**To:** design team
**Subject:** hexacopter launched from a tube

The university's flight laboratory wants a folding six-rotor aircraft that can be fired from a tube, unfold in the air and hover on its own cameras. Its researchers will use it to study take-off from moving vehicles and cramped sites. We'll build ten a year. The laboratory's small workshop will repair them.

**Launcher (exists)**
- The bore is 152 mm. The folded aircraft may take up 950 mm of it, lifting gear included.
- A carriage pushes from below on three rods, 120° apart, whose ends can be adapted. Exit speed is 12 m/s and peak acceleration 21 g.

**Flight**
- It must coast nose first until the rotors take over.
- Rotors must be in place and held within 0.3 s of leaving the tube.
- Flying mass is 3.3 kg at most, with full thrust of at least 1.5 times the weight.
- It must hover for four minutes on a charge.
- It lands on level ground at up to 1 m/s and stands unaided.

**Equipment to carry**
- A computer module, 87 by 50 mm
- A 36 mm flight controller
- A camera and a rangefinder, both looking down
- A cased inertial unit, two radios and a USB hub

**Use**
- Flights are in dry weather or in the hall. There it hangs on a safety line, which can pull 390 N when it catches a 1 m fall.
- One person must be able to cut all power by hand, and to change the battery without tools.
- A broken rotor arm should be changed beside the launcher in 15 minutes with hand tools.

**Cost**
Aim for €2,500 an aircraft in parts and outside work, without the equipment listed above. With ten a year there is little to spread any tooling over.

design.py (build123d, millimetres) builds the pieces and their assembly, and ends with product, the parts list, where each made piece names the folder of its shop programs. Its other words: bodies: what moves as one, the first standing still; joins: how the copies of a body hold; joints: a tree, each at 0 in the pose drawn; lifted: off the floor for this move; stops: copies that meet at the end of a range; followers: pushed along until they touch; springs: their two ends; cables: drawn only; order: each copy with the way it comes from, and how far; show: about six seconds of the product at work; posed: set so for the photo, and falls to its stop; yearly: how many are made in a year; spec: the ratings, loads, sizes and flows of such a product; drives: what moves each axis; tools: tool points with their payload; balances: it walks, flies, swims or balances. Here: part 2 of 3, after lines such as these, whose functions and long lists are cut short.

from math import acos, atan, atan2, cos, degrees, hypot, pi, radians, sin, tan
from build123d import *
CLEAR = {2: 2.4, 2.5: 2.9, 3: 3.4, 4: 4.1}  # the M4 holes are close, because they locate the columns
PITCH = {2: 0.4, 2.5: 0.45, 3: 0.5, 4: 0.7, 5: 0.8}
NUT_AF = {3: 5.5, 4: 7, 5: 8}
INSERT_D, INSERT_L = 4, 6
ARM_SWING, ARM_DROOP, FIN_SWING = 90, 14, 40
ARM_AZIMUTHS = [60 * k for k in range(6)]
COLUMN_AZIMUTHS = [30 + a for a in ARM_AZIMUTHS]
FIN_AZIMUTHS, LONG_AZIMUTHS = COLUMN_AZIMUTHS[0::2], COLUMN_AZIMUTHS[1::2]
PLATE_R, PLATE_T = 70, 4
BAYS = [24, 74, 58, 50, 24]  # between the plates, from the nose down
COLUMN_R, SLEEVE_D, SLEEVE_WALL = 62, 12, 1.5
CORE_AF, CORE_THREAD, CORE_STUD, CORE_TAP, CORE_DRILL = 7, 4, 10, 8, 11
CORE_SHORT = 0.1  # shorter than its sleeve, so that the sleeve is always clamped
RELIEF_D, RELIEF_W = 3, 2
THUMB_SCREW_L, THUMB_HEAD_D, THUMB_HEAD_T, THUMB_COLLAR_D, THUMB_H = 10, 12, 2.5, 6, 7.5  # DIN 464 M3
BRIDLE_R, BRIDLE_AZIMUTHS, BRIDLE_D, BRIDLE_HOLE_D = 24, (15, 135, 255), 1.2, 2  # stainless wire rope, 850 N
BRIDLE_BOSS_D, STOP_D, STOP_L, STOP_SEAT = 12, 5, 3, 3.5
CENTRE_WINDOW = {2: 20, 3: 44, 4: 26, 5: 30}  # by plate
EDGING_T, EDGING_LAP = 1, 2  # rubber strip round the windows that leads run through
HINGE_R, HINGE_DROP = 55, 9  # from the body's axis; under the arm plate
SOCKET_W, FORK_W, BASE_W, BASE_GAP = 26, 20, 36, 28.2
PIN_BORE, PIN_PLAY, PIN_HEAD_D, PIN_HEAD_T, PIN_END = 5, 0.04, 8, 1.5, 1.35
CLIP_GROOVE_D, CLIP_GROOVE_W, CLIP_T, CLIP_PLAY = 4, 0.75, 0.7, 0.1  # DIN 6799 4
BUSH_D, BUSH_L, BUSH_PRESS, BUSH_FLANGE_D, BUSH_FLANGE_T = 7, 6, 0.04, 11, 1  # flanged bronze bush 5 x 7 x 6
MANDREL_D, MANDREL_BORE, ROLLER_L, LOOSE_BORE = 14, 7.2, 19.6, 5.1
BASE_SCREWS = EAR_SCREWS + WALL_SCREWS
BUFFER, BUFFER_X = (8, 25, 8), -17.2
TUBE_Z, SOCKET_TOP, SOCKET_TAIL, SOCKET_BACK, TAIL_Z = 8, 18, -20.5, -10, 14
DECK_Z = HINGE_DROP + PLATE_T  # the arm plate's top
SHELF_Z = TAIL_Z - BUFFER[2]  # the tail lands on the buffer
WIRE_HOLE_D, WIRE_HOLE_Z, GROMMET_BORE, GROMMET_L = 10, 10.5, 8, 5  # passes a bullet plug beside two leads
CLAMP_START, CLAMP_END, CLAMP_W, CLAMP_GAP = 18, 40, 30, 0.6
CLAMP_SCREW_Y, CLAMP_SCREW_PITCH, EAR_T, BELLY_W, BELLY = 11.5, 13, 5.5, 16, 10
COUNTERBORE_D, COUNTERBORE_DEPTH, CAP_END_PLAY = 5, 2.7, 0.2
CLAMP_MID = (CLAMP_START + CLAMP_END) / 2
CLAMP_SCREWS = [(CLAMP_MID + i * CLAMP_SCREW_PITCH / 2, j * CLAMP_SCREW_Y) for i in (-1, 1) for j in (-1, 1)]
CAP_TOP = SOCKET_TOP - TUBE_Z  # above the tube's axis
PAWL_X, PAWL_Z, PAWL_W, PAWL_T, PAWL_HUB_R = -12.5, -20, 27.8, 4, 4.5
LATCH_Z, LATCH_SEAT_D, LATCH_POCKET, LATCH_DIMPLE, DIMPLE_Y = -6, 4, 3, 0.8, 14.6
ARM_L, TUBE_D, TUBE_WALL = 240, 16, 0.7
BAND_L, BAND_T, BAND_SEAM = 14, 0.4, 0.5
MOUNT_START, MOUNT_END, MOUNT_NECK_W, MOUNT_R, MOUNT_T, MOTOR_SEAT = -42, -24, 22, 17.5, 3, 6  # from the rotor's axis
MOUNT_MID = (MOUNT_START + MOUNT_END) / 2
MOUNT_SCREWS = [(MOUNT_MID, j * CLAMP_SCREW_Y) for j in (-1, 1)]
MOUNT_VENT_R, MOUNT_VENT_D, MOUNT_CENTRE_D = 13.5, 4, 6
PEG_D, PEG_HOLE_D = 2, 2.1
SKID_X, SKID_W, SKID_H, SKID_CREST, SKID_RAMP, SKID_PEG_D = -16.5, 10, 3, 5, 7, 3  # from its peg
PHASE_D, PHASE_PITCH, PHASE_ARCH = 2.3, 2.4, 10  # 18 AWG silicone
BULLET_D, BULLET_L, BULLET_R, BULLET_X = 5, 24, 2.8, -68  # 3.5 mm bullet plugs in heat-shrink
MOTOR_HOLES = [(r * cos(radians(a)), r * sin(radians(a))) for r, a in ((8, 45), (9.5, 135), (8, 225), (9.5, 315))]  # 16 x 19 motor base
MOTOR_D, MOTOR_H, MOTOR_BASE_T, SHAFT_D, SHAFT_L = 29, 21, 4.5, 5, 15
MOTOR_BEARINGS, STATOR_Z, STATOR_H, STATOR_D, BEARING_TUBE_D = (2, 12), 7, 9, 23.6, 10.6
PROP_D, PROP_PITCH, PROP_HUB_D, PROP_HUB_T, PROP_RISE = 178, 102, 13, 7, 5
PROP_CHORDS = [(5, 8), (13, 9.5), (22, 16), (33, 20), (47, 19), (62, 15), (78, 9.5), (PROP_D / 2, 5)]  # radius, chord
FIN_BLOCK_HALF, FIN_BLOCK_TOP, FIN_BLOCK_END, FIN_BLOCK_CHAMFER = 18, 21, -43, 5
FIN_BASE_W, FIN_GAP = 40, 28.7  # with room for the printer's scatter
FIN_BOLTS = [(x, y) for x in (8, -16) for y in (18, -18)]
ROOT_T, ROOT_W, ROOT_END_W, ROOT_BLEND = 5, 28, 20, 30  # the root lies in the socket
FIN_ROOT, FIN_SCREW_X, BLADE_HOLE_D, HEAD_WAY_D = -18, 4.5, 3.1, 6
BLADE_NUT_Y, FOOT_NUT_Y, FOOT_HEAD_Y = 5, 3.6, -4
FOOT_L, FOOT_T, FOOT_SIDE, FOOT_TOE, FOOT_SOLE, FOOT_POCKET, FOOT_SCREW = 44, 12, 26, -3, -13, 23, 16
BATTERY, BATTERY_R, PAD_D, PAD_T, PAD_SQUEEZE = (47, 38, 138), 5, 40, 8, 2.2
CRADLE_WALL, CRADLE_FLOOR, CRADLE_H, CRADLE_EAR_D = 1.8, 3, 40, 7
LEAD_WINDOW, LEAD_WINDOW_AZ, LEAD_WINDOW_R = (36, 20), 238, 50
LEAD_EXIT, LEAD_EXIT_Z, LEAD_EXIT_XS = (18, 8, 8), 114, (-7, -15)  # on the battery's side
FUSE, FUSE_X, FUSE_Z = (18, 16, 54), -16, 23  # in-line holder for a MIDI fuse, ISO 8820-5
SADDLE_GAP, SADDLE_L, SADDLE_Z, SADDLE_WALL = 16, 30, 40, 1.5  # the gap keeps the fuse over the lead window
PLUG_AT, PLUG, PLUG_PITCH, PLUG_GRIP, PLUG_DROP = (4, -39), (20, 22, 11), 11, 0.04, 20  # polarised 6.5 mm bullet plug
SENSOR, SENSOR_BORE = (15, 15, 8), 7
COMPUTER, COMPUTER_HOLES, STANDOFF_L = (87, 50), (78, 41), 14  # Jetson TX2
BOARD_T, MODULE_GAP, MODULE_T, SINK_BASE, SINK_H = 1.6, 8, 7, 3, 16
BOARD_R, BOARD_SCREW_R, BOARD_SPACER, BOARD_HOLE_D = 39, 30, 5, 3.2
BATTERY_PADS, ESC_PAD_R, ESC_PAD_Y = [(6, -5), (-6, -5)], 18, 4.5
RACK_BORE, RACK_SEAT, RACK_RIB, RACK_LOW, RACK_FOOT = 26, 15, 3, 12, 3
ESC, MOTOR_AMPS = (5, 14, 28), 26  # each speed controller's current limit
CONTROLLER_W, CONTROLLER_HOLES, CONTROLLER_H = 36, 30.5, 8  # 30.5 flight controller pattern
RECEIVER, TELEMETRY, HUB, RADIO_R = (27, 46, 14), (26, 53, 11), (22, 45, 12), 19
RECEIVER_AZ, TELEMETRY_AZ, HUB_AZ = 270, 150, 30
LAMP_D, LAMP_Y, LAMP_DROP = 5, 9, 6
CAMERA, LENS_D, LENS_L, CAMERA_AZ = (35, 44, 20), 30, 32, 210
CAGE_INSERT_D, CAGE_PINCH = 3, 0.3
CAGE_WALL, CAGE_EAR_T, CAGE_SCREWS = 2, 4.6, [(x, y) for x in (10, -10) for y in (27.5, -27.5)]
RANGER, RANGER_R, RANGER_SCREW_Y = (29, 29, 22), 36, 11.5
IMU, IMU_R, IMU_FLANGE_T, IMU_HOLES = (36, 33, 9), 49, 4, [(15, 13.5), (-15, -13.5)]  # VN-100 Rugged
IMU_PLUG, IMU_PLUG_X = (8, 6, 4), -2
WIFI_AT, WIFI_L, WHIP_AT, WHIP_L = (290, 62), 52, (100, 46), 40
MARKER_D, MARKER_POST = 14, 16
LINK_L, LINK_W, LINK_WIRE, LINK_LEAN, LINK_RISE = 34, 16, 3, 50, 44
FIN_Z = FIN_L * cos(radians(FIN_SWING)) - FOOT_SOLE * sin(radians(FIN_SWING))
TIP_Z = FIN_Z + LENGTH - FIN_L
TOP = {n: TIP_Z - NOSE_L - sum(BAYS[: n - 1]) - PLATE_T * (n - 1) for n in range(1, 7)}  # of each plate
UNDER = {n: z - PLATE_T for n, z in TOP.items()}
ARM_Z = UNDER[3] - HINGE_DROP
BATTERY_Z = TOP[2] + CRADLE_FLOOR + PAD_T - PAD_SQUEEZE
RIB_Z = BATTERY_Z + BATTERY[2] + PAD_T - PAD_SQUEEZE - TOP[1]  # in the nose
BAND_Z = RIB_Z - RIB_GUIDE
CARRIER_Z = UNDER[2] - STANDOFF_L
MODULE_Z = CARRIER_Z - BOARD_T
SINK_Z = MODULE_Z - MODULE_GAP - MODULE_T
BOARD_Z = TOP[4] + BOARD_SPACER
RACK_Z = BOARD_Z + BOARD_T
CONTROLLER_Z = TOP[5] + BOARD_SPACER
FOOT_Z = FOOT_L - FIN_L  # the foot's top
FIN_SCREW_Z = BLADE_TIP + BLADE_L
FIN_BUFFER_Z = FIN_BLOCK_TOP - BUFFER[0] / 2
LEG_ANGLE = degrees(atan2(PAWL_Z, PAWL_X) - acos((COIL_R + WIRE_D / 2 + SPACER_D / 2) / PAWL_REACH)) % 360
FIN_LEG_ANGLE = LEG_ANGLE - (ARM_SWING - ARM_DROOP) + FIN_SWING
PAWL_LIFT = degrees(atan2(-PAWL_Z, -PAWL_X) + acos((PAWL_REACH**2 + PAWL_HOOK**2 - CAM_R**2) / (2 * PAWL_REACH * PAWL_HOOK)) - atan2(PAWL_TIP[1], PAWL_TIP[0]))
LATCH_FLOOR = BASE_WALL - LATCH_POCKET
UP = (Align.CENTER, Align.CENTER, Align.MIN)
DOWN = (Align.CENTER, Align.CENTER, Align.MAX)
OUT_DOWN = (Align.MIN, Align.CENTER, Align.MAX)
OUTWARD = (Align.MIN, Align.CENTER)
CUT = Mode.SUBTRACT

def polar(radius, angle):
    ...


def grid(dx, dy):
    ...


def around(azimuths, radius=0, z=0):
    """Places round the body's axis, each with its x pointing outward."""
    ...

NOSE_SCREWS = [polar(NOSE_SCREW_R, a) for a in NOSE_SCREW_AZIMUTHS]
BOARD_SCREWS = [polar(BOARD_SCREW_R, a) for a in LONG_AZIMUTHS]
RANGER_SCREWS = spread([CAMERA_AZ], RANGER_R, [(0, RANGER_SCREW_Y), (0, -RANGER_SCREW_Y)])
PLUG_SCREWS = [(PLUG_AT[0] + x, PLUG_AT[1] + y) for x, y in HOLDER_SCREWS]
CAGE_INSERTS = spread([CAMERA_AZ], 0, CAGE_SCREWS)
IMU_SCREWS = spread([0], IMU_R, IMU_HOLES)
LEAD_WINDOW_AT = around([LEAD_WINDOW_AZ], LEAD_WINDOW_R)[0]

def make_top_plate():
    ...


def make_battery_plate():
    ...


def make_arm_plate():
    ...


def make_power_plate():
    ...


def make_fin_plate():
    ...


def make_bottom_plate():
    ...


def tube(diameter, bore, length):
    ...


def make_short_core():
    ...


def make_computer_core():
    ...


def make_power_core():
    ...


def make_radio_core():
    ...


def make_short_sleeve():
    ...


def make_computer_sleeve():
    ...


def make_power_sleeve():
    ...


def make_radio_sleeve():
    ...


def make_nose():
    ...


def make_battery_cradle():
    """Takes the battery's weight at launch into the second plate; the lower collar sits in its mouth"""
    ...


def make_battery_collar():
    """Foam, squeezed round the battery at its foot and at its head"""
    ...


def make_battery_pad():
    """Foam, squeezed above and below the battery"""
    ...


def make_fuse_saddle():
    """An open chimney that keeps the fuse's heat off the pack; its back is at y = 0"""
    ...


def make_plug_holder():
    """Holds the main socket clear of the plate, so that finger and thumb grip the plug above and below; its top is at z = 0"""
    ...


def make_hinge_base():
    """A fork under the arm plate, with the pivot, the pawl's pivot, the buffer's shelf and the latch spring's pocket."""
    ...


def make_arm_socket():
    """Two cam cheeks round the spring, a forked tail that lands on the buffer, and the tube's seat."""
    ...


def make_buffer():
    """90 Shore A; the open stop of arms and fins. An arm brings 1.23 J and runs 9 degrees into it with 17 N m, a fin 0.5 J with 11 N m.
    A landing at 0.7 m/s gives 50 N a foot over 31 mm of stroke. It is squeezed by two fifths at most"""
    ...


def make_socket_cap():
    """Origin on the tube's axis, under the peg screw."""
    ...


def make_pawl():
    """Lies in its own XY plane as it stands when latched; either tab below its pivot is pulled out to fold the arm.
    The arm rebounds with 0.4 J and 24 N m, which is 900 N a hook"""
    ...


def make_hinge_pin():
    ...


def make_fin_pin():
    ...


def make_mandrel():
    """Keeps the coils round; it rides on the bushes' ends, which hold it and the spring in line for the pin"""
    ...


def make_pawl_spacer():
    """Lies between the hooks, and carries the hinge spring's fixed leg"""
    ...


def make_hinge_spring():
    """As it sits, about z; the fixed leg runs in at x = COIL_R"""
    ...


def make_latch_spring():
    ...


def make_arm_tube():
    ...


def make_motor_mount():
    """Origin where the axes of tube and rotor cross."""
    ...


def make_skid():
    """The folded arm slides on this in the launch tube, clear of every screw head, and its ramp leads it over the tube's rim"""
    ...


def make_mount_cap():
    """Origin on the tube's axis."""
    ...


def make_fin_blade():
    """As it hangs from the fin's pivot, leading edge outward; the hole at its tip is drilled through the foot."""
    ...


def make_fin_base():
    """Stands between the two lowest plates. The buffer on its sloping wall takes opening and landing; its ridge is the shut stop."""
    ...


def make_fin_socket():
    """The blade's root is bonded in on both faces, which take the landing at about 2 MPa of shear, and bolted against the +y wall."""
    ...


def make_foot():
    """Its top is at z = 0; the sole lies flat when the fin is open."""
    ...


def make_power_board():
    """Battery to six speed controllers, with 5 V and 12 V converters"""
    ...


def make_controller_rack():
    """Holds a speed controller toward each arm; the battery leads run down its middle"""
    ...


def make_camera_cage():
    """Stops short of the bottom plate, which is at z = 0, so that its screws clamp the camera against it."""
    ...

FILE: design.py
# ---------------------------------------------------------------- standard parts


def screw(d, length, button=False):
    """ISO 4762, or if button ISO 7380 (M3) or ISO 7045 (M2, with a hexagon for its cross recess"""
    head_d, head_h, key = {2: (4, 1.6, 1.3), 3: (5.7, 1.65, 2)}[d] if button else {2: (3.8, 2, 1.5), 2.5: (4.5, 2.5, 2), 3: (5.5, 3, 2.5), 4: (7, 4, 3)}[d]
    with BuildPart() as part:
        with BuildSketch(Plane.XZ):
            with BuildLine():
                Polyline((0.26 * head_d, head_h), (0, head_h), (0, -length), (0.38 * d, -length), (d / 2, 0.12 * d - length), (d / 2, 0), (head_d / 2, 0), (head_d / 2, 0.25))
                if button:
                    RadiusArc((head_d / 2, 0.25), (0.26 * head_d, head_h), -0.5 * head_d)
                else:
                    Polyline((head_d / 2, 0.25), (head_d / 2, 0.9 * head_h), (0.46 * head_d, head_h), (0.26 * head_d, head_h))
            make_face()
        revolve(axis=Axis.Z)
        with BuildSketch(Plane.XY.offset(head_h)):
            RegularPolygon(key / 2, 6, major_radius=False)
        extrude(amount=-0.55 * head_h, mode=CUT)
    return part.part


def make_thumb_screw():
    """DIN 464 M3, with its knurl left smooth"""
    with BuildPart() as part:
        with Locations((0, 0, THUMB_H)):
            Cylinder(THUMB_HEAD_D / 2, THUMB_HEAD_T, align=DOWN)
        chamfer(part.edges().filter_by(GeomType.CIRCLE), 0.3)
        Cylinder(THUMB_COLLAR_D / 2, THUMB_H, align=UP)
        Cylinder(3 / 2, THUMB_SCREW_L, align=DOWN)
    return part.part


def locknut(d):
    """ISO 10511."""
    hexagon, height = {3: (2.4, 4), 4: (3.2, 5), 5: (4.7, 6.2)}[d]
    with BuildPart() as part:
        with BuildSketch():
            RegularPolygon(NUT_AF[d] / 2, 6, major_radius=False)
        extrude(amount=hexagon)
        with Locations((0, 0, hexagon)):
            Cone(0.47 * NUT_AF[d], 0.4 * NUT_AF[d], height - hexagon, align=UP)
        Hole(d / 2)
    return part.part


def make_nut():
    """ISO 4032 M3."""
    with BuildPart() as part:
        with BuildSketch():
            RegularPolygon(NUT_AF[3] / 2, 6, major_radius=False)
        extrude(amount=2.4)
        Hole(3 / 2)
    return part.part


def make_edging():
    """A rubber channel laid round the arm plate's window"""
    r = CENTRE_WINDOW[3] / 2
    with BuildPart() as part:
        with BuildSketch(Plane.XZ):
            with Locations((r - EDGING_T, PLATE_T / 2)):
                Rectangle(EDGING_T + EDGING_LAP, PLATE_T + 2 * EDGING_T, align=OUTWARD)
            with Locations((r, PLATE_T / 2)):
                Rectangle(EDGING_LAP, PLATE_T, align=OUTWARD, mode=CUT)
        revolve(axis=Axis.Z)
    return part.part


def make_lead_grommet():
    """The same channel round a window of the battery's leads"""
    with BuildPart() as part:
        for inset, start, height, mode in ((EDGING_T, -EDGING_T, PLATE_T + 2 * EDGING_T, Mode.ADD), (0, 0, PLATE_T, CUT)):
            with BuildSketch(Plane.XY.offset(start)):
                SlotOverall(*[size + 2 * EDGING_LAP for size in LEAD_WINDOW], rotation=90)
                SlotOverall(*[size - 2 * inset for size in LEAD_WINDOW], rotation=90, mode=CUT)
            extrude(amount=height, mode=mode)
    return part.part


def make_clip():
    with BuildPart() as part:
        with BuildSketch():
            Circle(4.5)
            Circle(CLIP_GROOVE_D / 2, mode=CUT)
            Polygon((0, -1.67), (5, -2.4), (5, 2.4), (0, 1.67), align=None, mode=CUT)
        extrude(amount=CLIP_T)
    return part.part


def make_bush():
    """Its flange stands on z = 0."""
    with BuildPart() as part:
        Cylinder(BUSH_FLANGE_D / 2, BUSH_FLANGE_T, align=UP)
        Cylinder((BUSH_D + BUSH_PRESS) / 2, BUSH_L - BUSH_FLANGE_T, align=DOWN)
        Hole(PIN_BORE / 2)
        chamfer([e for e in part.edges().filter_by(GeomType.CIRCLE) if e.radius < BUSH_D / 2], 0.3)
    return part.part


def make_insert():
    with BuildPart() as part:
        Cylinder(INSERT_D / 2, INSERT_L, align=DOWN)
        Hole(3 / 2)
    return part.part


def make_standoff():
    with BuildPart() as part:
        with BuildSketch():
            RegularPolygon(NUT_AF[3] / 2, 6, major_radius=False)
        extrude(amount=STANDOFF_L)
        Hole(3 / 2)
    return part.part


# ---------------------------------------------------------------- bought units
# The motor's parts stand on its mounting face, with the shaft along +z


def make_motor_base():
    with BuildPart() as part:
        with BuildSketch():
            Circle(STATOR_D / 2 + 1.5)
            with Locations(around((0, 90, 270), MOUNT_VENT_R - 2)):
                Circle(MOUNT_VENT_D, mode=CUT)
            with Locations(*[(x, -y) for x, y in MOTOR_HOLES]):
                Circle(3 / 2, mode=CUT)
        extrude(amount=MOTOR_BASE_T)
        Cylinder(BEARING_TUBE_D / 2, STATOR_Z + STATOR_H, align=UP)
        Hole(7.6 / 2)
        Cylinder(9 / 2, MOTOR_BEARINGS[0] + 4, align=UP, mode=CUT)
        with Locations((0, 0, MOTOR_BEARINGS[1])):
            Cylinder(9 / 2, 4, align=UP, mode=CUT)
    return part.part


def make_motor_winding():
    with BuildPart() as part:
        with BuildSketch(Plane.XY.offset(STATOR_Z)):
            Circle(BEARING_TUBE_D / 2 + 1.5)
            with PolarLocations(BEARING_TUBE_D / 2, 12):
                Rectangle(STATOR_D / 2, 3.4, align=OUTWARD)
            Circle(STATOR_D / 2, mode=Mode.INTERSECT)
            Circle(BEARING_TUBE_D / 2, mode=CUT)
        extrude(amount=STATOR_H)
    return part.part


def make_motor_bell():
    r, bore, rim = MOTOR_D / 2, STATOR_D / 2 + 0.3, STATOR_Z - 0.3
    with BuildPart() as part:
        with BuildSketch(Plane.XZ):
            Polygon((0, 0.8), (2.7, 0.8), (2.7, MOTOR_BEARINGS[0]), (2, MOTOR_BEARINGS[0]), (2, STATOR_Z + STATOR_H), (2.7, STATOR_Z + STATOR_H), (3.5, MOTOR_H - 3), (bore, MOTOR_H - 3.5), (bore, rim), (r, rim),
                    (r, MOTOR_H - 3), (r - 2, MOTOR_H - 1.2), (PROP_HUB_D / 2, MOTOR_H - 0.6), (PROP_HUB_D / 2, MOTOR_H), (SHAFT_D / 2, MOTOR_H), (SHAFT_D / 2, MOTOR_H + SHAFT_L), (0, MOTOR_H + SHAFT_L), align=None)
        revolve(axis=Axis.Z)
        with PolarLocations(9.3, 6):
            Hole(2.3)
    return part.part


def propeller(hand):
    """Two twisted blades that push toward -z; hand 1 is a right-hand screw, and turns clockwise about +z."""
    with BuildPart() as blade:
        for radius, chord in PROP_CHORDS:
            twist = min(degrees(atan(PROP_PITCH / (2 * pi * radius))), 18 + radius)
            camber, half = 1.2 + 14 / (radius + 1), chord / 2
            with BuildSketch(Plane(origin=(radius, 0, -PROP_RISE * (2 * radius / PROP_D) ** 3), x_dir=(0, *polar(1, hand * twist)), z_dir=(1, 0, 0))):
                with BuildLine():
                    ThreePointArc((half, 0), (0, 0.35 * camber), (-half, 0))
                    ThreePointArc((-half, 0), (0, -0.65 * camber), (half, 0))
                make_face()
        loft()
    with BuildPart() as part:
        Cylinder(PROP_HUB_D / 2, PROP_HUB_T)
        with PolarLocations(0, 2):
            add(blade.part)
        Hole(SHAFT_D / 2 + 0.02)
    return part.part


def make_battery():
    with BuildPart() as part:
        with BuildSketch():
            RectangleRounded(*BATTERY[:2], BATTERY_R)
        extrude(amount=BATTERY[2])
        fillet(part.edges().filter_by(Plane.XY), 2)
        with Locations((sum(LEAD_EXIT_XS) / 2, -BATTERY[1] / 2, LEAD_EXIT_Z)):  # the leads come out here
            Box(LEAD_EXIT[0], 2 * LEAD_EXIT[1], LEAD_EXIT[2], align=UP)
    return part.part


def make_fuse():
    """Bolted between two crimped lugs of the battery's plus lead, in a closed holder"""
    with BuildPart() as part:
        Box(*FUSE, align=UP)
        fillet(part.edges().filter_by(Axis.Z), 2)
    return part.part


def make_current_sensor():
    """Sits on the power board, round the plus lead"""
    with BuildPart() as part:
        with BuildSketch():
            RectangleRounded(*SENSOR[:2], 5)
            Circle(SENSOR_BORE / 2, mode=CUT)
        extrude(amount=SENSOR[2])
    return part.part


def make_motor_plug():
    """Three pairs of bullet plugs along x, in line with the leads; they draw out of the tube's end when a motor or boom is changed"""
    with BuildPart() as part:
        with BuildSketch(Plane.YZ):
            Circle(BULLET_R / 2)
            with PolarLocations(BULLET_R, 3, start_angle=90):
                Circle(BULLET_D / 2)
                Circle(PHASE_D / 2, mode=CUT)
        extrude(amount=BULLET_L)
    return part.part


def plug_half(side):
    """Half of the main plug; the halves meet at x = 0, and the top is at z = 0."""
    with BuildPart() as part:
        with BuildSketch(Plane.YZ) as face:
            Rectangle(PLUG[1], PLUG[2], align=(Align.CENTER, Align.MAX))
            chamfer(face.vertices().group_by(Axis.X)[0], 2.5)
        extrude(amount=side * PLUG[0])
        with Locations((0, 0, -PLUG[2] / 2)):
            Box(12, PLUG[1] - 7 + PLUG_GRIP * (side < 0), PLUG[2] - 4, align=(Align.MIN, Align.CENTER, Align.CENTER), mode=CUT if side > 0 else Mode.ADD)
    return part.part


def make_carrier():
    """The board's top is at z = 0, and its sockets stand between it and the plate."""
    with BuildPart() as part:
        with BuildSketch():
            RectangleRounded(*COMPUTER, 3)
            with Locations(*grid(*COMPUTER_HOLES)):
                Circle(3.2 / 2, mode=CUT)
        extrude(amount=-BOARD_T)
        for x, y, size in ((-20, 15, (16, 20, 13)), (0, 17, (14, 16, 8)), (20, 19, (16, 12, 6)), (-38.5, 0, (10, 12, 9)), (8, -19, (26, 6, 8))):
            with Locations((x, y)):
                Box(*size, align=UP)
    return part.part


def make_computer():
    """The module with its plug and its four posts, which meet the carrier at z = 0."""
    with BuildPart() as part:
        with BuildSketch(Plane.XY.offset(-MODULE_GAP)):
            RectangleRounded(*COMPUTER, 3)
        extrude(amount=-MODULE_T)
        with Locations((0, -12)):
            Box(68, 13, MODULE_GAP, align=DOWN)
        with Locations(*grid(*COMPUTER_HOLES)):
            Cylinder(3, MODULE_GAP, align=DOWN)
            Hole(3.2 / 2)
    return part.part


def make_heat_sink():
    with BuildPart() as part:
        with BuildSketch():
            RectangleRounded(*COMPUTER, 3)
            with Locations(*grid(*COMPUTER_HOLES)):
                Circle(3.2 / 2, mode=CUT)
        extrude(amount=-SINK_BASE)
        with GridLocations(0, 4.8, 1, 11):
            Box(68, 1, SINK_H, align=DOWN)
        with Locations((0, 0, -SINK_H)):  # the fan lies among the fins
            Box(40, 40, 10, align=UP)
            Cylinder(18.5, 9, align=UP, mode=CUT)
            Cylinder(8, 10, align=UP)
            with PolarLocations(12, 7):
                Box(11, 1, 10, align=UP)
    return part.part


def make_speed_controller():
    """Its back is at x = 0, and the motor's three leads leave its top."""
    with BuildPart() as part:
        Box(*ESC, align=(Align.MIN, Align.CENTER, Align.MIN))
        fillet(part.edges().filter_by(Axis.Z).group_by(Axis.X)[-1], 1.5)
    return part.part


def make_flight_controller():
    with BuildPart() as part:
        with BuildSketch():
            RectangleRounded(CONTROLLER_W, CONTROLLER_W, 2.75)
            with Locations(*grid(CONTROLLER_HOLES, CONTROLLER_HOLES)):
                Circle(3.2 / 2, mode=CUT)
        extrude(amount=BOARD_T)
        Box(13, 13, 4, align=UP)
        with PolarLocations(12.5, 4):  # JST GH sockets
            Box(7, 17, CONTROLLER_H, align=UP)
    return part.part


def boxed_unit(size):
    """A cased radio or hub that is taped under a plate; its sockets face the body's axis."""
    with BuildPart() as part:
        Box(*size, align=OUT_DOWN)
        fillet(part.edges().filter_by(Axis.Z), 3)
        chamfer(part.edges().group_by(Axis.Z)[0], 1)
        with Locations((0, 0, -size[2] + 2)):
            Box(3, size[1] - 14, 5, align=UP)
    return part.part


def make_receiver_lamp():
    with BuildPart() as part:
        Cylinder(LAMP_D / 2, LAMP_D / 2, align=UP)
        fillet(part.edges().sort_by(Axis.Z)[-1], 2)
    return part.part


def make_camera():
    with BuildPart() as part:
        Box(*CAMERA, align=DOWN)
        fillet(part.edges().filter_by(Axis.Z), 2)
        Box(7, 14, 3, align=UP)  # USB plug
        Cylinder(LENS_D / 2 - 1, CAMERA[2] + LENS_L, align=DOWN)
        with Locations((0, 0, -CAMERA[2] - 8), (0, 0, -CAMERA[2] - LENS_L + 8)):  # focus and iris rings
            Cylinder(LENS_D / 2, 8, align=DOWN)
        with Locations((0, 0, -CAMERA[2] - LENS_L)):
            Cone(LENS_D / 2 - 3, LENS_D / 4, 4, align=UP, mode=CUT)
    return part.part


def make_rangefinder():
    with BuildPart() as part:
        Box(*RANGER, align=DOWN)
        fillet(part.edges().filter_by(Axis.Z), 4)
        Box(6, 9, 3, align=UP)  # USB plug
        with Locations((0, 0, -RANGER[2])):
            Cylinder(6, 2, align=UP, mode=CUT)
            with GridLocations(17, 17, 2, 2):
                Cylinder(3, 2, align=UP, mode=CUT)
        with Locations((0, RANGER_SCREW_Y), (0, -RANGER_SCREW_Y)):
            Cylinder(2 / 2, 6, align=DOWN, mode=CUT)
    return part.part


def make_inertial_unit():
    """The cased unit, with its serial plug toward +y."""
    with BuildPart() as part:
        Box(*IMU, align=UP)
        fillet(part.edges().filter_by(Axis.Z), 2)
        with Locations(*[(x, y, IMU_FLANGE_T) for x, y in IMU_HOLES]):
            Box(8, 8, IMU[2], align=UP, mode=CUT)
            Hole(CLEAR[2] / 2)
        with Locations((IMU_PLUG_X, IMU[1] / 2, IMU[2] / 2)):
            Box(*IMU_PLUG)
    return part.part


def antenna(length):
    """A rod on an SMA bulkhead, whose shoulder lies under a plate at z = 0."""
    with BuildPart() as part:
        Cylinder(4.5, 8, align=DOWN)
        Cylinder(2.5, length, align=DOWN)
        fillet(part.edges().sort_by(Axis.Z)[0], 2)
        Cylinder(6.35 / 2, PLATE_T + 4, align=UP)
    return part.part


def make_antenna_nut():
    with BuildPart() as part:
        with BuildSketch():
            RegularPolygon(8 / 2, 6, major_radius=False)
            Circle(6.35 / 2, mode=CUT)
        extrude(amount=2)
    return part.part


def make_tether_link():
    """An oval screw link along x; the origin lies in the wire of its first bow."""
    with BuildSketch() as outline:
        SlotOverall(LINK_L - LINK_WIRE, LINK_W - LINK_WIRE, align=OUTWARD)
    path = outline.sketch.wire()
    with BuildPart() as part:
        with BuildSketch(Plane(path @ 0, z_dir=path % 0)):
            Circle(LINK_WIRE / 2)
        sweep(path=path)
        with Locations(((LINK_L - LINK_WIRE) / 2, (LINK_W - LINK_WIRE) / 2)):  # its sleeve nut
            Cylinder(LINK_WIRE, LINK_L / 3, rotation=(0, 90, 0))
    return part.part


def marker(post):
    with BuildPart() as part:
        Cylinder(3.5, 1.5, align=UP)
        Cylinder(1.5, post + 1, align=UP)
        with Locations((0, 0, post + MARKER_D / 2)):
            Sphere(MARKER_D / 2)
    return part.part


# ---------------------------------------------------------------- places

FLIP = Rot(180, 0, 0)
TO_Y, TO_MINUS_Y, TO_X = Rot(-90, 0, 0), Rot(90, 0, 0), Rot(0, 90, 0)  # where a piece's z goes
HINGES = around(ARM_AZIMUTHS, HINGE_R, ARM_Z)
ARMS = [hinge * Rot(0, ARM_DROOP, 0) for hinge in HINGES]
PAWL_PIVOTS = [hinge * Pos(PAWL_X, 0, PAWL_Z) for hinge in HINGES]
PAWLS = [pivot * Rot(0, -PAWL_LIFT, 0) * TO_MINUS_Y for pivot in PAWL_PIVOTS]
LATCH_SPRINGS = [hinge * Pos(LATCH_FLOOR, 0, LATCH_Z) * TO_X for hinge in HINGES]
CAPS = [arm * Pos(CLAMP_MID, 0, TUBE_Z) for arm in ARMS]
MOUNTS = [arm * Pos(ARM_L, 0, TUBE_Z) for arm in ARMS]
MOTORS = [mount * Pos(0, 0, MOTOR_SEAT) * FLIP for mount in MOUNTS]
FIN_HINGES = around(FIN_AZIMUTHS, HINGE_R, FIN_Z)
FINS = [hinge * Rot(0, -FIN_SWING, 0) for hinge in FIN_HINGES]
FEET = [fin * Pos(0, 0, FOOT_Z) for fin in FINS]
SPRINGS = [hinge * Rot(0, -angle, 0) * TO_Y for hinges, angle in ((HINGES, LEG_ANGLE), (FIN_HINGES, FIN_LEG_ANGLE)) for hinge in hinges]
PINS = [place * Pos(0, -BASE_W / 2, 0) * TO_Y for place in HINGES + PAWL_PIVOTS]
FIN_PINS = [place * Pos(0, -FIN_BASE_W / 2, 0) * TO_Y for place in FIN_HINGES]
CLIPS = [at * Pos(0, 0, grip + CLIP_PLAY) * Rot(0, 0, -90) for pins, grip in ((PINS, BASE_W), (FIN_PINS, FIN_BASE_W)) for at in pins]
BUFFERS = [hinge * Pos(BUFFER_X, 0, SHELF_Z) for hinge in HINGES] + [fin * Pos(-FIN_BLOCK_HALF - BUFFER[2], 0, FIN_BUFFER_Z) * TO_X for fin in FINS]
COLUMNS = {n: around(COLUMN_AZIMUTHS if n <= 3 else LONG_AZIMUTHS, COLUMN_R, TOP[n + 1]) for n in range(1, 6)}  # by bay
ESCS = around(ARM_AZIMUTHS, RACK_SEAT, RACK_Z + RACK_LOW)
RECEIVER_AT, TELEMETRY_AT, HUB_AT = around((RECEIVER_AZ, TELEMETRY_AZ, HUB_AZ), RADIO_R, UNDER[4])
SADDLE_AT = Pos(FUSE_X, -BATTERY[1] / 2, BATTERY_Z + SADDLE_Z)
FUSE_AT = Pos(FUSE_X, -(BATTERY[1] + FUSE[1]) / 2 - SADDLE_GAP, BATTERY_Z + FUSE_Z)
PLUGS_AT = Pos(*PLUG_AT, UNDER[2] - PLUG_DROP)
SENSOR_AT = Pos(*BATTERY_PADS[0], RACK_Z)
CAMERA_AT = Pos(0, 0, UNDER[6]) * Rot(0, 0, CAMERA_AZ)
RANGER_AT = CAMERA_AT * Pos(RANGER_R, 0, 0)
IMU_AT = Pos(IMU_R, 0, TOP[2])
STOPS = around(BRIDLE_AZIMUTHS, BRIDLE_R, TOP[1] + RIB_Z + STOP_SEAT - STOP_L)
ANTENNAS = [Pos(*polar(WIFI_AT[1], WIFI_AT[0]), UNDER[2]), Pos(*polar(WHIP_AT[1], WHIP_AT[0]), UNDER[6])]
LINK_AT = Pos(0, 0, TIP_Z + LINK_RISE) * Rot(0, -90 - LINK_LEAN, 0) * TO_MINUS_Y
MARKERS = [Pos(*polar(66, 226), UNDER[2]) * FLIP, Pos(*polar(52, 316), TOP[5]), Pos(*polar(47, 30), TOP[3])]

if __name__ == "__main__":
    short_core, short_sleeve = make_short_core(), make_short_sleeve()
    computer_core, power_core, radio_core = make_computer_core(), make_power_core(), make_radio_core()
    computer_sleeve, power_sleeve, radio_sleeve = make_computer_sleeve(), make_power_sleeve(), make_radio_sleeve()
    hinge_base, arm_socket, socket_cap, pawl = make_hinge_base(), make_arm_socket(), make_socket_cap(), make_pawl()

    hinge_pin, mandrel, pawl_spacer, clip, bush = make_hinge_pin(), make_mandrel(), make_pawl_spacer(), make_clip(), make_bush()
    hinge_spring, latch_spring, battery_pad, grommet = make_hinge_spring(), make_latch_spring(), make_battery_pad(), tube(WIRE_HOLE_D + 0.1, GROMMET_BORE, GROMMET_L)
    arm_tube, motor_mount, mount_cap, band = make_arm_tube(), make_motor_mount(), make_mount_cap(), tube(TUBE_D + 2 * BAND_T, TUBE_D + 0.05, BAND_L)
    skid, motor_plug, battery_collar, thumb_screw, bridle_stop = make_skid(), make_motor_plug(), make_battery_collar(), make_thumb_screw(), tube(STOP_D, BRIDLE_D, STOP_L)
    motor_base, motor_winding, motor_bell, motor_bearing = make_motor_base(), make_motor_winding(), make_motor_bell(), tube(9, 4, 4)
    right_propeller, left_propeller, speed_controller = propeller(1), propeller(-1), make_speed_controller()
    fin_base, fin_socket, fin_blade, foot, fin_pin = make_fin_base(), make_fin_socket(), make_fin_blade(), make_foot(), make_fin_pin()
    insert, standoff, spacer, antenna_nut, ball = make_insert(), make_standoff(), tube(7, 3.2, BOARD_SPACER), make_antenna_nut(), marker(MARKER_POST)
    buffer, lead_grommet, cage_insert = make_buffer(), make_lead_grommet(), tube(CAGE_INSERT_D + 0.06, 2, PLATE_T)
    m2x8, m25x12, m4x10 = screw(2, 8), screw(2.5, 12), screw(4, 10)
    m3x8, m3x10, m3x12, m3x20, m3x25, m3x35 = (screw(3, length) for length in (8, 10, 12, 20, 25, 35))
    peg, button6, button10, button16 = screw(PEG_D, 3, True), screw(3, 6, True), screw(3, 10, True), screw(3, 16, True)
    plain_nut, nut3, nut4, nut5 = make_nut(), locknut(3), locknut(4), locknut(5)
    assembly = Compound(children=[
        Pos(0, 0, TOP[1]) * make_nose(),  # Nose-1
        *[Pos(x, y, TOP[1]) * FLIP * insert for x, y in NOSE_SCREWS],  # Nose insert
        *[Pos(x, y, UNDER[1]) * FLIP * thumb_screw for x, y in NOSE_SCREWS],  # Nose screw
        *[at * bridle_stop for at in STOPS],  # Bridle stop
        Pos(0, 0, UNDER[1]) * make_top_plate(),  # Top plate-1
        Pos(0, 0, UNDER[2]) * make_battery_plate(),  # Battery plate-1
        Pos(0, 0, UNDER[3]) * make_arm_plate(),  # Arm plate-1
        Pos(0, 0, UNDER[4]) * make_power_plate(),  # Power plate-1
        Pos(0, 0, UNDER[5]) * make_fin_plate(),  # Fin plate-1
        Pos(0, 0, UNDER[6]) * make_bottom_plate(),  # Bottom plate-1
        *[at * short_core for at in COLUMNS[1] + COLUMNS[5]],  # Short core
        *[at * computer_core for at in COLUMNS[2]],  # Computer core
        *[at * power_core for at in COLUMNS[3]],  # Power core
        *[at * radio_core for at in COLUMNS[4]],  # Radio core
        *[at * short_sleeve for at in COLUMNS[1] + COLUMNS[5]],  # Short sleeve
        *[at * computer_sleeve for at in COLUMNS[2]],  # Computer sleeve
        *[at * power_sleeve for at in COLUMNS[3]],  # Power sleeve
        *[at * radio_sleeve for at in COLUMNS[4]],  # Radio sleeve
        *[at * m4x10 for at in around(COLUMN_AZIMUTHS, COLUMN_R, TOP[1])],  # Column screw
        *[at * FLIP * nut4 for at in around(LONG_AZIMUTHS, COLUMN_R, UNDER[6]) + around(FIN_AZIMUTHS, COLUMN_R, UNDER[4])],  # Column nut
        *[at * hinge_base for at in HINGES],  # Hinge base
        *[at * Pos(x, y, DECK_Z) * m3x8 for at in HINGES for x, y in BASE_SCREWS],  # Base screw
        *[at * buffer for at in BUFFERS],  # Buffer
        Pos(0, 0, UNDER[3]) * make_edging(),  # Edging-1
        *[Pos(0, 0, UNDER[n]) * LEAD_WINDOW_AT * lead_grommet for n in (1, 2)],  # Lead grommet
        *[at * arm_socket for at in ARMS],  # Arm socket
        *[at * turn * Pos(0, 0, SOCKET_W / 2) * bush for at in ARMS + FINS for turn in (TO_Y, TO_MINUS_Y)],  # Bush
        *[at * hinge_spring for at in SPRINGS],  # Hinge spring
        *[at * Pos(0, 0, -ROLLER_L / 2) * mandrel for at in SPRINGS],  # Mandrel
        *[at * hinge_pin for at in PINS],  # Hinge pin
        *[at * fin_pin for at in FIN_PINS],  # Fin pin
        *[at * clip for at in CLIPS],  # Clip
        *[at * pawl for at in PAWLS],  # Pawl
        *[at * Pos(0, -ROLLER_L / 2, 0) * TO_Y * pawl_spacer for at in PAWL_PIVOTS],  # Pawl spacer
        *[at * latch_spring for at in LATCH_SPRINGS],  # Latch spring
        *[at * Pos(CLAMP_START - GROMMET_L, 0, WIRE_HOLE_Z) * TO_X * grommet for at in ARMS],  # Grommet
        *[at * socket_cap for at in CAPS],  # Socket cap
        *[at * Pos(x, y, SOCKET_TOP - COUNTERBORE_DEPTH) * m25x12 for at in ARMS for x, y in CLAMP_SCREWS],  # Socket screw
        *[at * Pos(CLAMP_START, 0, TUBE_Z) * arm_tube for at in ARMS],  # Arm tube
        *[at * Pos(MOUNT_START - BAND_L - k * (BAND_L + BAND_SEAM), 0, 0) * TO_X * band for at in MOUNTS for k in (0, 1)],  # Arm band
        *[at * motor_mount for at in MOUNTS],  # Motor mount
        *[at * Pos(SKID_X, 0, MOTOR_SEAT + MOUNT_T) * skid for at in MOUNTS],  # Skid
        *[at * Pos(MOUNT_MID, 0, 0) * mount_cap for at in MOUNTS],  # Mount cap
        *[at * Pos(x, y, CAP_TOP - COUNTERBORE_DEPTH) * m25x12 for at in MOUNTS for x, y in MOUNT_SCREWS],  # Mount screw
        *[at * peg for cap, mount in zip(CAPS, MOUNTS) for at in (cap * Pos(0, 0, CAP_TOP), mount * Pos(MOUNT_MID, 0, -BELLY) * FLIP)],  # Peg screw
        *[at * Pos(BULLET_X, 0, 0) * motor_plug for at in MOUNTS],  # Motor plug
        *[at * motor_base for at in MOTORS],  # Motor base
        *[at * motor_winding for at in MOTORS],  # Motor winding
        *[at * Pos(0, 0, z) * motor_bearing for at in MOTORS for z in MOTOR_BEARINGS],  # Motor bearing
        *[at * motor_bell for at in MOTORS],  # Motor bell
        *[at * Pos(x, y, MOTOR_SEAT + MOUNT_T) * button6 for at in MOUNTS for x, y in MOTOR_HOLES],  # Motor screw
        *[at * Pos(0, 0, MOTOR_H + PROP_HUB_T / 2) * right_propeller for at in MOTORS[1::2]],  # Right propeller
        *[at * Pos(0, 0, MOTOR_H + PROP_HUB_T / 2) * left_propeller for at in MOTORS[0::2]],  # Left propeller
        *[at * Pos(0, 0, MOTOR_H + PROP_HUB_T) * nut5 for at in MOTORS],  # Propeller nut
        *[at * fin_base for at in FIN_HINGES],  # Fin base
        *[at * Pos(x, y, -BAYS[-1] / 2 - PLATE_T) * FLIP * m3x35 for at in FIN_HINGES for x, y in FIN_BOLTS],  # Fin bolt
        *[at * Pos(x, y, BAYS[-1] / 2 + PLATE_T) * plain_nut for at in FIN_HINGES for x, y in FIN_BOLTS],  # Fin bolt nut
        *[at * fin_socket for at in FINS],  # Fin socket
        *[at * fin_blade for at in FINS],  # Fin blade
        *[at * Pos(FIN_SCREW_X, -ROOT_T / 2, FIN_SCREW_Z) * TO_MINUS_Y * m3x12 for at in FINS],  # Blade screw
        *[at * Pos(FIN_SCREW_X, BLADE_NUT_Y, FIN_SCREW_Z) * TO_Y * nut3 for at in FINS],  # Blade nut
        *[at * foot for at in FEET],  # Foot
        *[at * Pos(FIN_SCREW_X, FOOT_HEAD_Y, -FOOT_SCREW) * TO_MINUS_Y * button10 for at in FEET],  # Foot screw
        *[at * Pos(FIN_SCREW_X, FOOT_NUT_Y, -FOOT_SCREW) * TO_Y * plain_nut for at in FEET],  # Foot nut
        Pos(0, 0, TOP[2]) * make_battery_cradle(),  # Battery cradle-1
        *[Pos(0, 0, z) * battery_pad for z in (TOP[2] + CRADLE_FLOOR, TOP[1] + RIB_Z - PAD_T)],  # Battery pad
        *[Pos(0, 0, z) * battery_collar for z in (TOP[2] + CRADLE_H - PAD_T, TOP[1] + BAND_Z)],  # Battery collar
        Pos(0, 0, BATTERY_Z) * make_battery(),  # Battery-1
        SADDLE_AT * make_fuse_saddle(),  # Fuse saddle-1
        FUSE_AT * make_fuse(),  # Fuse-1
        PLUGS_AT * plug_half(-1),  # Battery plug-1
        PLUGS_AT * plug_half(1),  # Main socket-1
        SENSOR_AT * make_current_sensor(),  # Current sensor-1
        Pos(*PLUG_AT, UNDER[2]) * make_plug_holder(),  # Plug holder-1
        *[Pos(x, y, UNDER[2]) * insert for x, y in PLUG_SCREWS],  # Holder insert
        *[Pos(x, y, TOP[2]) * m3x10 for x, y in PLUG_SCREWS],  # Holder screw
        *[Pos(x, y, TOP[2] + CRADLE_FLOOR) * m3x12 for x, y in grid(*COMPUTER_HOLES)],  # Cradle screw
        *[Pos(x, y, CARRIER_Z) * standoff for x, y in grid(*COMPUTER_HOLES)],  # Standoff
        Pos(0, 0, CARRIER_Z) * make_carrier(),  # Carrier board-1
        Pos(0, 0, MODULE_Z) * make_computer(),  # Computer-1
        Pos(0, 0, SINK_Z) * make_heat_sink(),  # Heat sink-1
        *[Pos(x, y, SINK_Z - SINK_BASE) * FLIP * m3x25 for x, y in grid(*COMPUTER_HOLES)],  # Computer screw
        Pos(0, 0, BOARD_Z) * make_power_board(),  # Power board-1
        *[Pos(x, y, TOP[4]) * spacer for x, y in BOARD_SCREWS],  # Board spacer
        *[Pos(x, y, RACK_Z + RACK_FOOT) * m3x20 for x, y in BOARD_SCREWS],  # Board screw
        *[Pos(x, y, UNDER[4]) * FLIP * nut3 for x, y in BOARD_SCREWS],  # Board nut
        Pos(0, 0, RACK_Z) * make_controller_rack(),  # Controller rack-1
        *[at * speed_controller for at in ESCS],  # Speed controller
        Pos(0, 0, CONTROLLER_Z) * make_flight_controller(),  # Flight controller-1
        *[Pos(x, y, TOP[5]) * spacer for x, y in grid(CONTROLLER_HOLES, CONTROLLER_HOLES)],  # Damper
        *[Pos(x, y, CONTROLLER_Z + BOARD_T) * button16 for x, y in grid(CONTROLLER_HOLES, CONTROLLER_HOLES)],  # Controller screw
        *[Pos(x, y, UNDER[5]) * FLIP * nut3 for x, y in grid(CONTROLLER_HOLES, CONTROLLER_HOLES)],  # Controller nut
        RECEIVER_AT * boxed_unit(RECEIVER),  # Receiver-1
        RECEIVER_AT * Pos(RECEIVER[0], LAMP_Y, -LAMP_DROP) * TO_X * make_receiver_lamp(),  # Receiver lamp-1
        TELEMETRY_AT * boxed_unit(TELEMETRY),  # Telemetry radio-1
        HUB_AT * boxed_unit(HUB),  # USB hub-1
        CAMERA_AT * make_camera(),  # Camera-1
        CAMERA_AT * make_camera_cage(),  # Camera cage-1
        *[CAMERA_AT * Pos(x, y, -CAGE_EAR_T) * FLIP * m2x8 for x, y in CAGE_SCREWS],  # Cage screw
        *[Pos(x, y, UNDER[6]) * cage_insert for x, y in CAGE_INSERTS],  # Cage insert
        RANGER_AT * make_rangefinder(),  # Rangefinder-1
        *[Pos(x, y, TOP[6]) * m2x8 for x, y in RANGER_SCREWS],  # Rangefinder screw
        IMU_AT * make_inertial_unit(),  # Inertial unit-1
        *[Pos(x, y, UNDER[2]) * cage_insert for x, y in IMU_SCREWS],  # Inertial unit insert
        *[Pos(x, y, TOP[2] + IMU_FLANGE_T) * m2x8 for x, y in IMU_SCREWS],  # Inertial unit screw
        ANTENNAS[0] * antenna(WIFI_L),  # Network antenna-1
        ANTENNAS[1] * antenna(WHIP_L),  # Telemetry antenna-1
        *[at * Pos(0, 0, PLATE_T) * antenna_nut for at in ANTENNAS],  # Antenna nut
        *[at * ball for at in MARKERS],  # Marker
        LINK_AT * make_tether_link(),  # Tether link-1
    ])


# ---------------------------------------------------------------- product


def point(place, x=0, y=0, z=0):
    return [round(v, 3) for v in (place * Pos(x, y, z)).position]


def way(place, x=0, y=0, z=0):
    return [round(v, 5) for v in ((place * Pos(x, y, z)).position - place.position).normalized()]


def copies(name, count, k=0):
    """The names of the kth set of count copies."""
    return [f"{name}-{k * count + i + 1}" for i in range(count)]


def made(name, material, finish, **more):
    return {name: {"folder": name.lower().replace(" ", "_"), "material": material, "finish": finish, **more}}


def bought(names, what, finish="stainless steel", **more):
    return {name: {"bought": what, "finish": finish, **more} for name in names.split(", ")}


def thread(d, start, end, male=False):
    return {"male": male, "d": d, "pitch": PITCH[d], "from": list(start), "to": list(end)}


LAMINATE, ALLOY, STEEL = "phenolic laminate", "aluminium 7075-T6", "alloy steel 42CrMo4"
CARBON_LOOK, ANODISED, NYLON_LOOK = "#17181a plastic", "black anodised", "#26272b plastic"
MOTOR, RADIO = "brushless outrunner motor 2408, 1900 rpm/V, 14.8 V 30 A", "eight-channel radio receiver 5 V 0.5 W"
BAY_NAMES = ["Short", "Computer", "Power", "Radio", "Short"]
PLATES = {n + 1: f"{name} plate" for n, name in enumerate(["Top", "Battery", "Arm", "Power", "Fin", "Bottom"])}

pieces = {
    **made("Nose", "PA12", "#101113 paint"),
    **{k: v for name in PLATES.values() for k, v in made(name, *((ALLOY, ANODISED) if name == PLATES[3] else (LAMINATE, CARBON_LOOK))).items()},
    **{k: v for name, bay in zip(BAY_NAMES, BAYS) for k, v in made(f"{name} core", ALLOY, "aluminium", threads=[
        thread(CORE_THREAD, (0, 0, -RELIEF_W), (0, 0, -CORE_STUD), True), thread(CORE_THREAD, (0, 0, bay - CORE_SHORT), (0, 0, bay - CORE_SHORT - CORE_TAP))]).items()},
    **{k: v for name in BAY_NAMES for k, v in made(f"{name} sleeve", LAMINATE, CARBON_LOOK).items()},
    **made("Hinge base", ALLOY, ANODISED), **made("Arm socket", ALLOY, ANODISED), **made("Socket cap", ALLOY, ANODISED),
    **made("Motor mount", ALLOY, ANODISED), **made("Mount cap", ALLOY, ANODISED), **made("Arm tube", ALLOY, ANODISED), **made("Skid", "PA12", NYLON_LOOK),
    **made("Pawl", STEEL, "blackened steel"), **made("Hinge pin", STEEL, "nickel"), **made("Fin pin", STEEL, "nickel"),
    **made("Mandrel", "acetal (POM)", "black plastic"), **made("Pawl spacer", "acetal (POM)", "black plastic"),
    **made("Hinge spring", "spring steel", "steel"), **made("Latch spring", "stainless steel 304", "stainless steel"), **made("Buffer", "rubber NBR", "black rubber"),
    **made("Fin base", "PA12", NYLON_LOOK), **made("Fin socket", "PA12", NYLON_LOOK), **made("Foot", "PA12", NYLON_LOOK),
    **made("Battery cradle", "PA12", NYLON_LOOK), **made("Plug holder", "PA12", NYLON_LOOK), **made("Fuse saddle", "PA12", NYLON_LOOK),
    **made("Battery pad", "foam", "dark grey foam"), **made("Battery collar", "foam", "dark grey foam"),
    **made("Controller rack", "PA12", NYLON_LOOK), **made("Camera cage", "PA12", NYLON_LOOK), **made("Power board", "FR4", "green plastic"),
    # The cores' studs, screws in tapped metal and the plain nuts go in with medium thread locker; the column screws go in dry, so that they undo first
    **bought("Nose insert, Holder insert", "INSERT M3x6", "brass"), **bought("Clip", "DIN6799 4"),
    **bought("Cage insert, Inertial unit insert", "knurled press-in insert M2 x 4", "brass", material="brass C360", grams=0.1, threads=[thread(2, (0, 0, 0), (0, 0, PLATE_T))]),
    **bought("Cage screw, Rangefinder screw, Inertial unit screw", "ISO4762 M2x8"), **bought("Socket screw, Mount screw", "ISO4762 M2.5x12"),
    **bought("Base screw", "ISO4762 M3x8"), **bought("Holder screw", "ISO4762 M3x10"), **bought("Cradle screw, Blade screw", "ISO4762 M3x12"), **bought("Foot screw", "ISO7380 M3x10"),
    **bought("Nose screw", "knurled thumb screw DIN 464, M3 by 10", "blackened steel", material="free-cutting steel 11SMnPb30", grams=3.7, threads=[thread(3, (0, 0, 0), (0, 0, -THUMB_SCREW_L), True)]),
    **bought("Board screw", "ISO4762 M3x20"), **bought("Computer screw", "ISO4762 M3x25"), **bought("Fin bolt", "ISO4762 M3x35"), **bought("Column screw", "ISO4762 M4x10"),
    **bought("Peg screw", "ISO7045 M2x3"), **bought("Motor screw", "ISO7380 M3x6"), **bought("Controller screw", "ISO7380 M3x16"), **bought("Fin bolt nut, Foot nut", "ISO4032 M3"),
    **bought("Blade nut, Board nut, Controller nut", "ISO10511 M3"), **bought("Column nut", "ISO10511 M4"), **bought("Propeller nut", "ISO7040 M5"),
    **bought("Edging", "rubber edge channel for 4 mm plate, 138 long", "black rubber", material="rubber EPDM", grams=1.6),
    **bought("Lead grommet", "rubber edge channel for 4 mm plate, 95 long", "black rubber", material="rubber EPDM", grams=1.1),
    **bought("Bush", "flanged bronze bush 5 x 7 x 6", "bronze", material="phosphor bronze", grams=1.4),
    **bought("Standoff", "hexagon standoff M3 x 14, tapped through", "aluminium", material="aluminium 6061-T6", grams=0.7, threads=[thread(3, (0, 0, 0), (0, 0, STANDOFF_L))]),
    **bought("Board spacer", "nylon spacer 7 x 3.2 x 5", "black plastic", material="PA6", grams=0.2),
    **bought("Damper", "silicone damper 7 x 3.2 x 5", "#c0281e rubber", material="silicone", grams=0.2),
    **bought("Grommet", "silicone cable bush 10 x 8 x 5", "black rubber", material="silicone", grams=0.2),
    **bought("Arm band", "self-adhesive PVC tape 14 wide, two turns", "white plastic", material="PVC", grams=0.3),
    **bought("Motor base", MOTOR, "aluminium", grams=5, threads=[thread(3, (x, -y, 0), (x, -y, MOTOR_BASE_T)) for x, y in MOTOR_HOLES]),
    **bought("Motor winding", MOTOR, "copper", grams=15), **bought("Motor bearing", MOTOR, "steel", grams=1),
    **bought("Motor bell", MOTOR, ANODISED, grams=14, threads=[thread(SHAFT_D, (0, 0, MOTOR_H + PROP_HUB_T - 1), (0, 0, MOTOR_H + SHAFT_L), True)]),
    **bought("Right propeller", "propeller 7 x 4 inch, right hand", NYLON_LOOK, material="PA6-GF30", grams=8),
    **bought("Left propeller", "propeller 7 x 4 inch, left hand", NYLON_LOOK, material="PA6-GF30", grams=8),
    **bought("Fin blade", "carbon rotor blade for model helicopters, 360 mm", CARBON_LOOK, material="carbon fibre laminate", grams=28),
    **bought("Speed controller", f"brushless speed controller 30 A, 2 to 4 cells, with its current limit set to {MOTOR_AMPS} A", "black plastic", grams=6),
    **bought("Motor plug", "three pairs of 3.5 mm bullet plugs 50 A, in heat-shrink", "black plastic", grams=4),
    **bought("Battery", "lithium-polymer battery 4S 14.8 V 5000 mAh 50C", "#2b3f73 plastic", grams=480),
    **bought("Battery plug", "polarised 6.5 mm bullet plug 200 A", "black plastic", grams=11),
    **bought("Main socket", "polarised 6.5 mm bullet socket 200 A", "black plastic", grams=11),
    **bought("Fuse", "MIDI fuse 200 A 32 V in an in-line holder", "black plastic", grams=20),
    **bought("Current sensor", "through-hole Hall current sensor 200 A, 5 V", "black plastic", grams=5),
    **bought("Computer", "Jetson TX2 computer module 12 V 15 W", "dark grey paint", grams=85),
    **bought("Heat sink", "Jetson TX2 heat sink with fan 5 V 0.5 W", "black paint", grams=59),
    **bought("Carrier board", "Orbitty carrier board 12 V", "#1d3a2a plastic", grams=41),
    **bought("Flight controller", "PixRacer flight controller 5 V 1 W", "#1c1c22 plastic", grams=11),
    **bought("Receiver", RADIO, "black plastic", grams=16.9), **bought("Receiver lamp", RADIO, "#e0231a plastic", grams=0.1),
    **bought("Telemetry radio", "telemetry radio 915 MHz 100 mW, 5 V", "black plastic", grams=22),
    **bought("Telemetry antenna", "whip antenna 915 MHz, SMA", "black plastic", grams=6, threads=[{"male": True, "d": 6.35, "pitch": 0.706, "from": [0, 0, 0], "to": [0, 0, PLATE_T + 4]}]),
    **bought("Network antenna", "whip antenna 2.4 GHz, SMA", "dark grey plastic", grams=6, threads=[{"male": True, "d": 6.35, "pitch": 0.706, "from": [0, 0, 0], "to": [0, 0, PLATE_T + 4]}]),
    **bought("Antenna nut", "SMA bulkhead nut 1/4-36", "brass", grams=0.4, threads=[{"male": False, "d": 6.35, "pitch": 0.706, "from": [0, 0, 0], "to": [0, 0, 2]}]),
    **bought("USB hub", "four-port USB 3 hub 5 V", "black plastic", grams=14),
    **bought("Camera", "Chameleon3 USB camera 5 V 3 W with 3.5 mm CS lens", "black paint", grams=128),
    **bought("Rangefinder", "TeraRanger Evo rangefinder 60 m, 5 V", "black plastic", grams=9, threads=[thread(2, (0, y, 0), (0, y, -6)) for y in (RANGER_SCREW_Y, -RANGER_SCREW_Y)]),
    **bought("Inertial unit", "VN-100 Rugged inertial sensor with barometer, 5 V, serial", "#b3261e paint", grams=15),
    **bought("Tether link", "screw link 3 mm", "stainless steel", grams=6),
    **bought("Bridle stop", "swaged stop for 1.2 mm wire rope", "copper", material="copper", grams=0.5),
    **bought("Marker", "reflective marker 14 mm on a self-adhesive post", "light grey plastic", grams=2),
}

ARM_SET = {"Arm socket": 1, "Bush": 2, "Mandrel": 1, "Grommet": 1, "Socket cap": 1, "Socket screw": 4, "Arm tube": 1, "Arm band": 2, "Motor mount": 1, "Mount cap": 1, "Mount screw": 2, "Peg screw": 2,
           "Skid": 1, "Motor plug": 1, "Motor base": 1, "Motor winding": 1, "Motor bearing": 2, "Motor screw": 4}
FIN_SET = {"Fin socket": 1, "Fin blade": 1, "Blade screw": 1, "Blade nut": 1, "Foot": 1, "Foot screw": 1, "Foot nut": 1}
PROPELLERS = [f"{('Left', 'Right')[k % 2]} propeller-{k // 2 + 1}" for k in range(6)]
ORIGIN = Location()


def put(names, place, direction, travel):
    return {"put": [names] if isinstance(names, str) else names, "from": way(place, *direction), "travel": travel}


def along(name, place, *moves):
    return {"put": [name], "path": [[round(a - b, 3) for a, b in zip(point(place, *move), point(place))] for move in moves]}


def group(name, first, *steps):
    return {"group": name, "steps": [{"put": [first] if isinstance(first, str) else first}, *steps]}


PX, MX, PY, MY, PZ, MZ = (1, 0, 0), (-1, 0, 0), (0, 1, 0), (0, -1, 0), (0, 0, 1), (0, 0, -1)


def pivot_steps(pin_name, clip_number, place):
    return [put(pin_name, place, MY, 50), put(f"Clip-{clip_number}", place, MZ, 12)]


def socket_steps(k, place, *path):
    """The spring goes in on its mandrel; the bushes, pressed in after it, hold both in line."""
    return [group(f"spring {k + 1}", f"Mandrel-{k + 1}", put(f"Hinge spring-{k + 1}", place, PY, 25)), along(f"@spring {k + 1}", place, *path),
            put(f"Bush-{2 * k + 1}", place, PY, 8), put(f"Bush-{2 * k + 2}", place, MY, 8)]


def arm_steps(k):
    """The socket is pinned with its spring almost slack, and lies on the buffer. A tube slipped over the fixed leg then winds it,
    and pawl, spacer and pin go in behind the leg. The speed controller's leads are drawn through to their plugs last."""
    n, hinge, arm = k + 1, HINGES[k], ARMS[k]
    return [group(f"arm {n}", f"Hinge base-{n}", put(f"Buffer-{n}", hinge, PZ, 10), put(f"Latch spring-{n}", hinge, PX, 40),
                  group(f"socket {n}", f"Arm socket-{n}", put(f"Grommet-{n}", arm, PX, 30), *socket_steps(k, arm, (0, 0, -45))),
                  put(f"@socket {n}", hinge, PX, 50), *pivot_steps(f"Hinge pin-{n}", n, hinge),
                  put(f"Pawl-{n}", hinge, MZ, 35), put(f"Pawl spacer-{n}", hinge, MZ, 20), *pivot_steps(f"Hinge pin-{n + 6}", n + 6, hinge),
                  group(f"boom {n}", f"Arm tube-{n}", put(copies("Arm band", 2, k), arm, PX, 50),
                        put(f"Mount cap-{n}", arm, MZ, 20), put(f"Peg screw-{2 * n}", arm, MZ, 10), put(f"Motor mount-{n}", arm, PZ, 20), put(copies("Mount screw", 2, k), arm, PZ, 20),
                        put(f"Skid-{n}", arm, PZ, 10), put(f"Motor plug-{n}", arm, PX, 90),
                        put([f"Motor base-{n}", f"Motor winding-{n}", *copies("Motor bearing", 2, k), f"Motor bell-{n}"], arm, MZ, 30), put(copies("Motor screw", 4, k), arm, PZ, 15)),
                  put(f"@boom {n}", arm, PX, 30), put(f"Socket cap-{n}", arm, PZ, 20), put(f"Peg screw-{2 * n - 1}", arm, PZ, 10), put(copies("Socket screw", 4, k), arm, PZ, 20)),
            put(f"@arm {n}", hinge, PX, 60), put(copies("Base screw", 4, k), hinge, PZ, 15)]


def fin_steps(k):
    """The spring is wound as its leg goes under the socket's ledge, and the base's seat takes the leg over as the socket is pushed home."""
    n, hinge, fin = k + 1, FIN_HINGES[k], FINS[k]
    return [group(f"fin {n}", f"Fin base-{n}", put(f"Buffer-{n + 6}", fin, PX, 40),
                  group(f"fin socket {n}", f"Fin socket-{n}", *socket_steps(k + 6, fin, (0, 0, -2), (-45, 0, 0))),
                  put(f"@fin socket {n}", hinge, PX, 50), *pivot_steps(f"Fin pin-{n}", n + 12, hinge)),
            put(f"@fin {n}", hinge, PX, 60)]


def blade_steps(k):
    n, fin = k + 1, FINS[k]
    return [put(f"Fin blade-{n}", fin, MZ, 30), put(f"Blade nut-{n}", fin, PY, 12), put(f"Blade screw-{n}", fin, MY, 25),
            put(f"Foot-{n}", fin, MZ, 30), put(f"Foot nut-{n}", fin, PY, 10), put(f"Foot screw-{n}", fin, MY, 20)]


def down(names, travel=20):
    return put(names, ORIGIN, PZ, travel)


def up(names, travel=20):
    return put(names, ORIGIN, MZ, travel)


def column_steps(bay):
    count, first = len(COLUMNS[bay]), 2 if bay == 5 else 0
    return [down(copies(f"{BAY_NAMES[bay - 1]} core", count, first)), down(copies(f"{BAY_NAMES[bay - 1]} sleeve", count, first), BAYS[bay - 1] + 5)]


BOTTOM_CORES, BOTTOM_SLEEVES = column_steps(5)
order = [
    {"put": ["Bottom plate-1"]}, down(copies("Cage insert", 4)),
    up("Rangefinder-1"), down(copies("Rangefinder screw", 2)), up("Camera-1"), up("Camera cage-1", 60), up(copies("Cage screw", 4)),
    up("Telemetry antenna-1"), down("Antenna nut-2"),
    # a spanner holds each core while its nut is tightened, and the fin bases stand on the plate before the next is laid on them
    BOTTOM_CORES, up(copies("Column nut", 3)), BOTTOM_SLEEVES, *[step for k in range(3) for step in fin_steps(k)],
    group("fin deck", "Fin plate-1", down(copies("Damper", 4)), down("Flight controller-1"), down(copies("Controller screw", 4)), up(copies("Controller nut", 4)), down("Marker-2")), down("@fin deck", 30),
    up(copies("Fin bolt", 12), 45), down(copies("Fin bolt nut", 12), 12), *column_steps(4),
    # the power unit is soldered on the bench, from its open underside and on a hot plate: the main leads with their socket first, then the speed controllers
    group("power unit", "Power board-1", down("Current sensor-1"), down("Controller rack-1"), *[put(f"Speed controller-{k + 1}", at, PX, 10) for k, at in enumerate(ESCS)]),
    group("power deck", "Power plate-1", down(copies("Board spacer", 3)), down("@power unit"),
          down(copies("Board screw", 3), 25), up(copies("Board nut", 3)), up(["Receiver-1", "Receiver lamp-1"]), up(["Telemetry radio-1", "USB hub-1"]),
          down([f"Power core-{k}" for k in (1, 3, 5)]), up(copies("Column nut", 3, 1))), down("@power deck"),
    down([f"Power core-{k}" for k in (2, 4, 6)]), column_steps(3)[1],
    group("arm deck", "Arm plate-1", down("Edging-1")), down("@arm deck"), *[step for k in range(6) for step in arm_steps(k)], *column_steps(2), down("Marker-3"),
    group("computer deck", "Battery plate-1", down("Lead grommet-2"), down(copies("Inertial unit insert", 2)), down("Battery cradle-1"), up(copies("Standoff", 4)), down(copies("Cradle screw", 4)),
          up("Carrier board-1"), up("Computer-1"), up("Heat sink-1"), up(copies("Computer screw", 4), 30),
          down("Inertial unit-1"), down(copies("Inertial unit screw", 2))), down("@computer deck", 60),
    # the inlet hangs on the power unit's leads and passes the arm plate's window, so that two screws part the decks
    group("inlet", "Plug holder-1", down(copies("Holder insert", 2)), put("Main socket-1", ORIGIN, PX, 25)), along("@inlet", ORIGIN, (0, 0, -2), (6, 0, 0), (10, -50, 0)), down(copies("Holder screw", 2)),
    along("Network antenna-1", Rot(0, 0, WIFI_AT[0]), (0, 0, -10), (25, 0, 0)), down("Antenna nut-1"), up("Marker-1"),
    *column_steps(1), down("Top plate-1", 40), down(copies("Column screw", 6)), down("Lead grommet-1"), down("Battery pad-1", 60), down("Battery collar-1"),
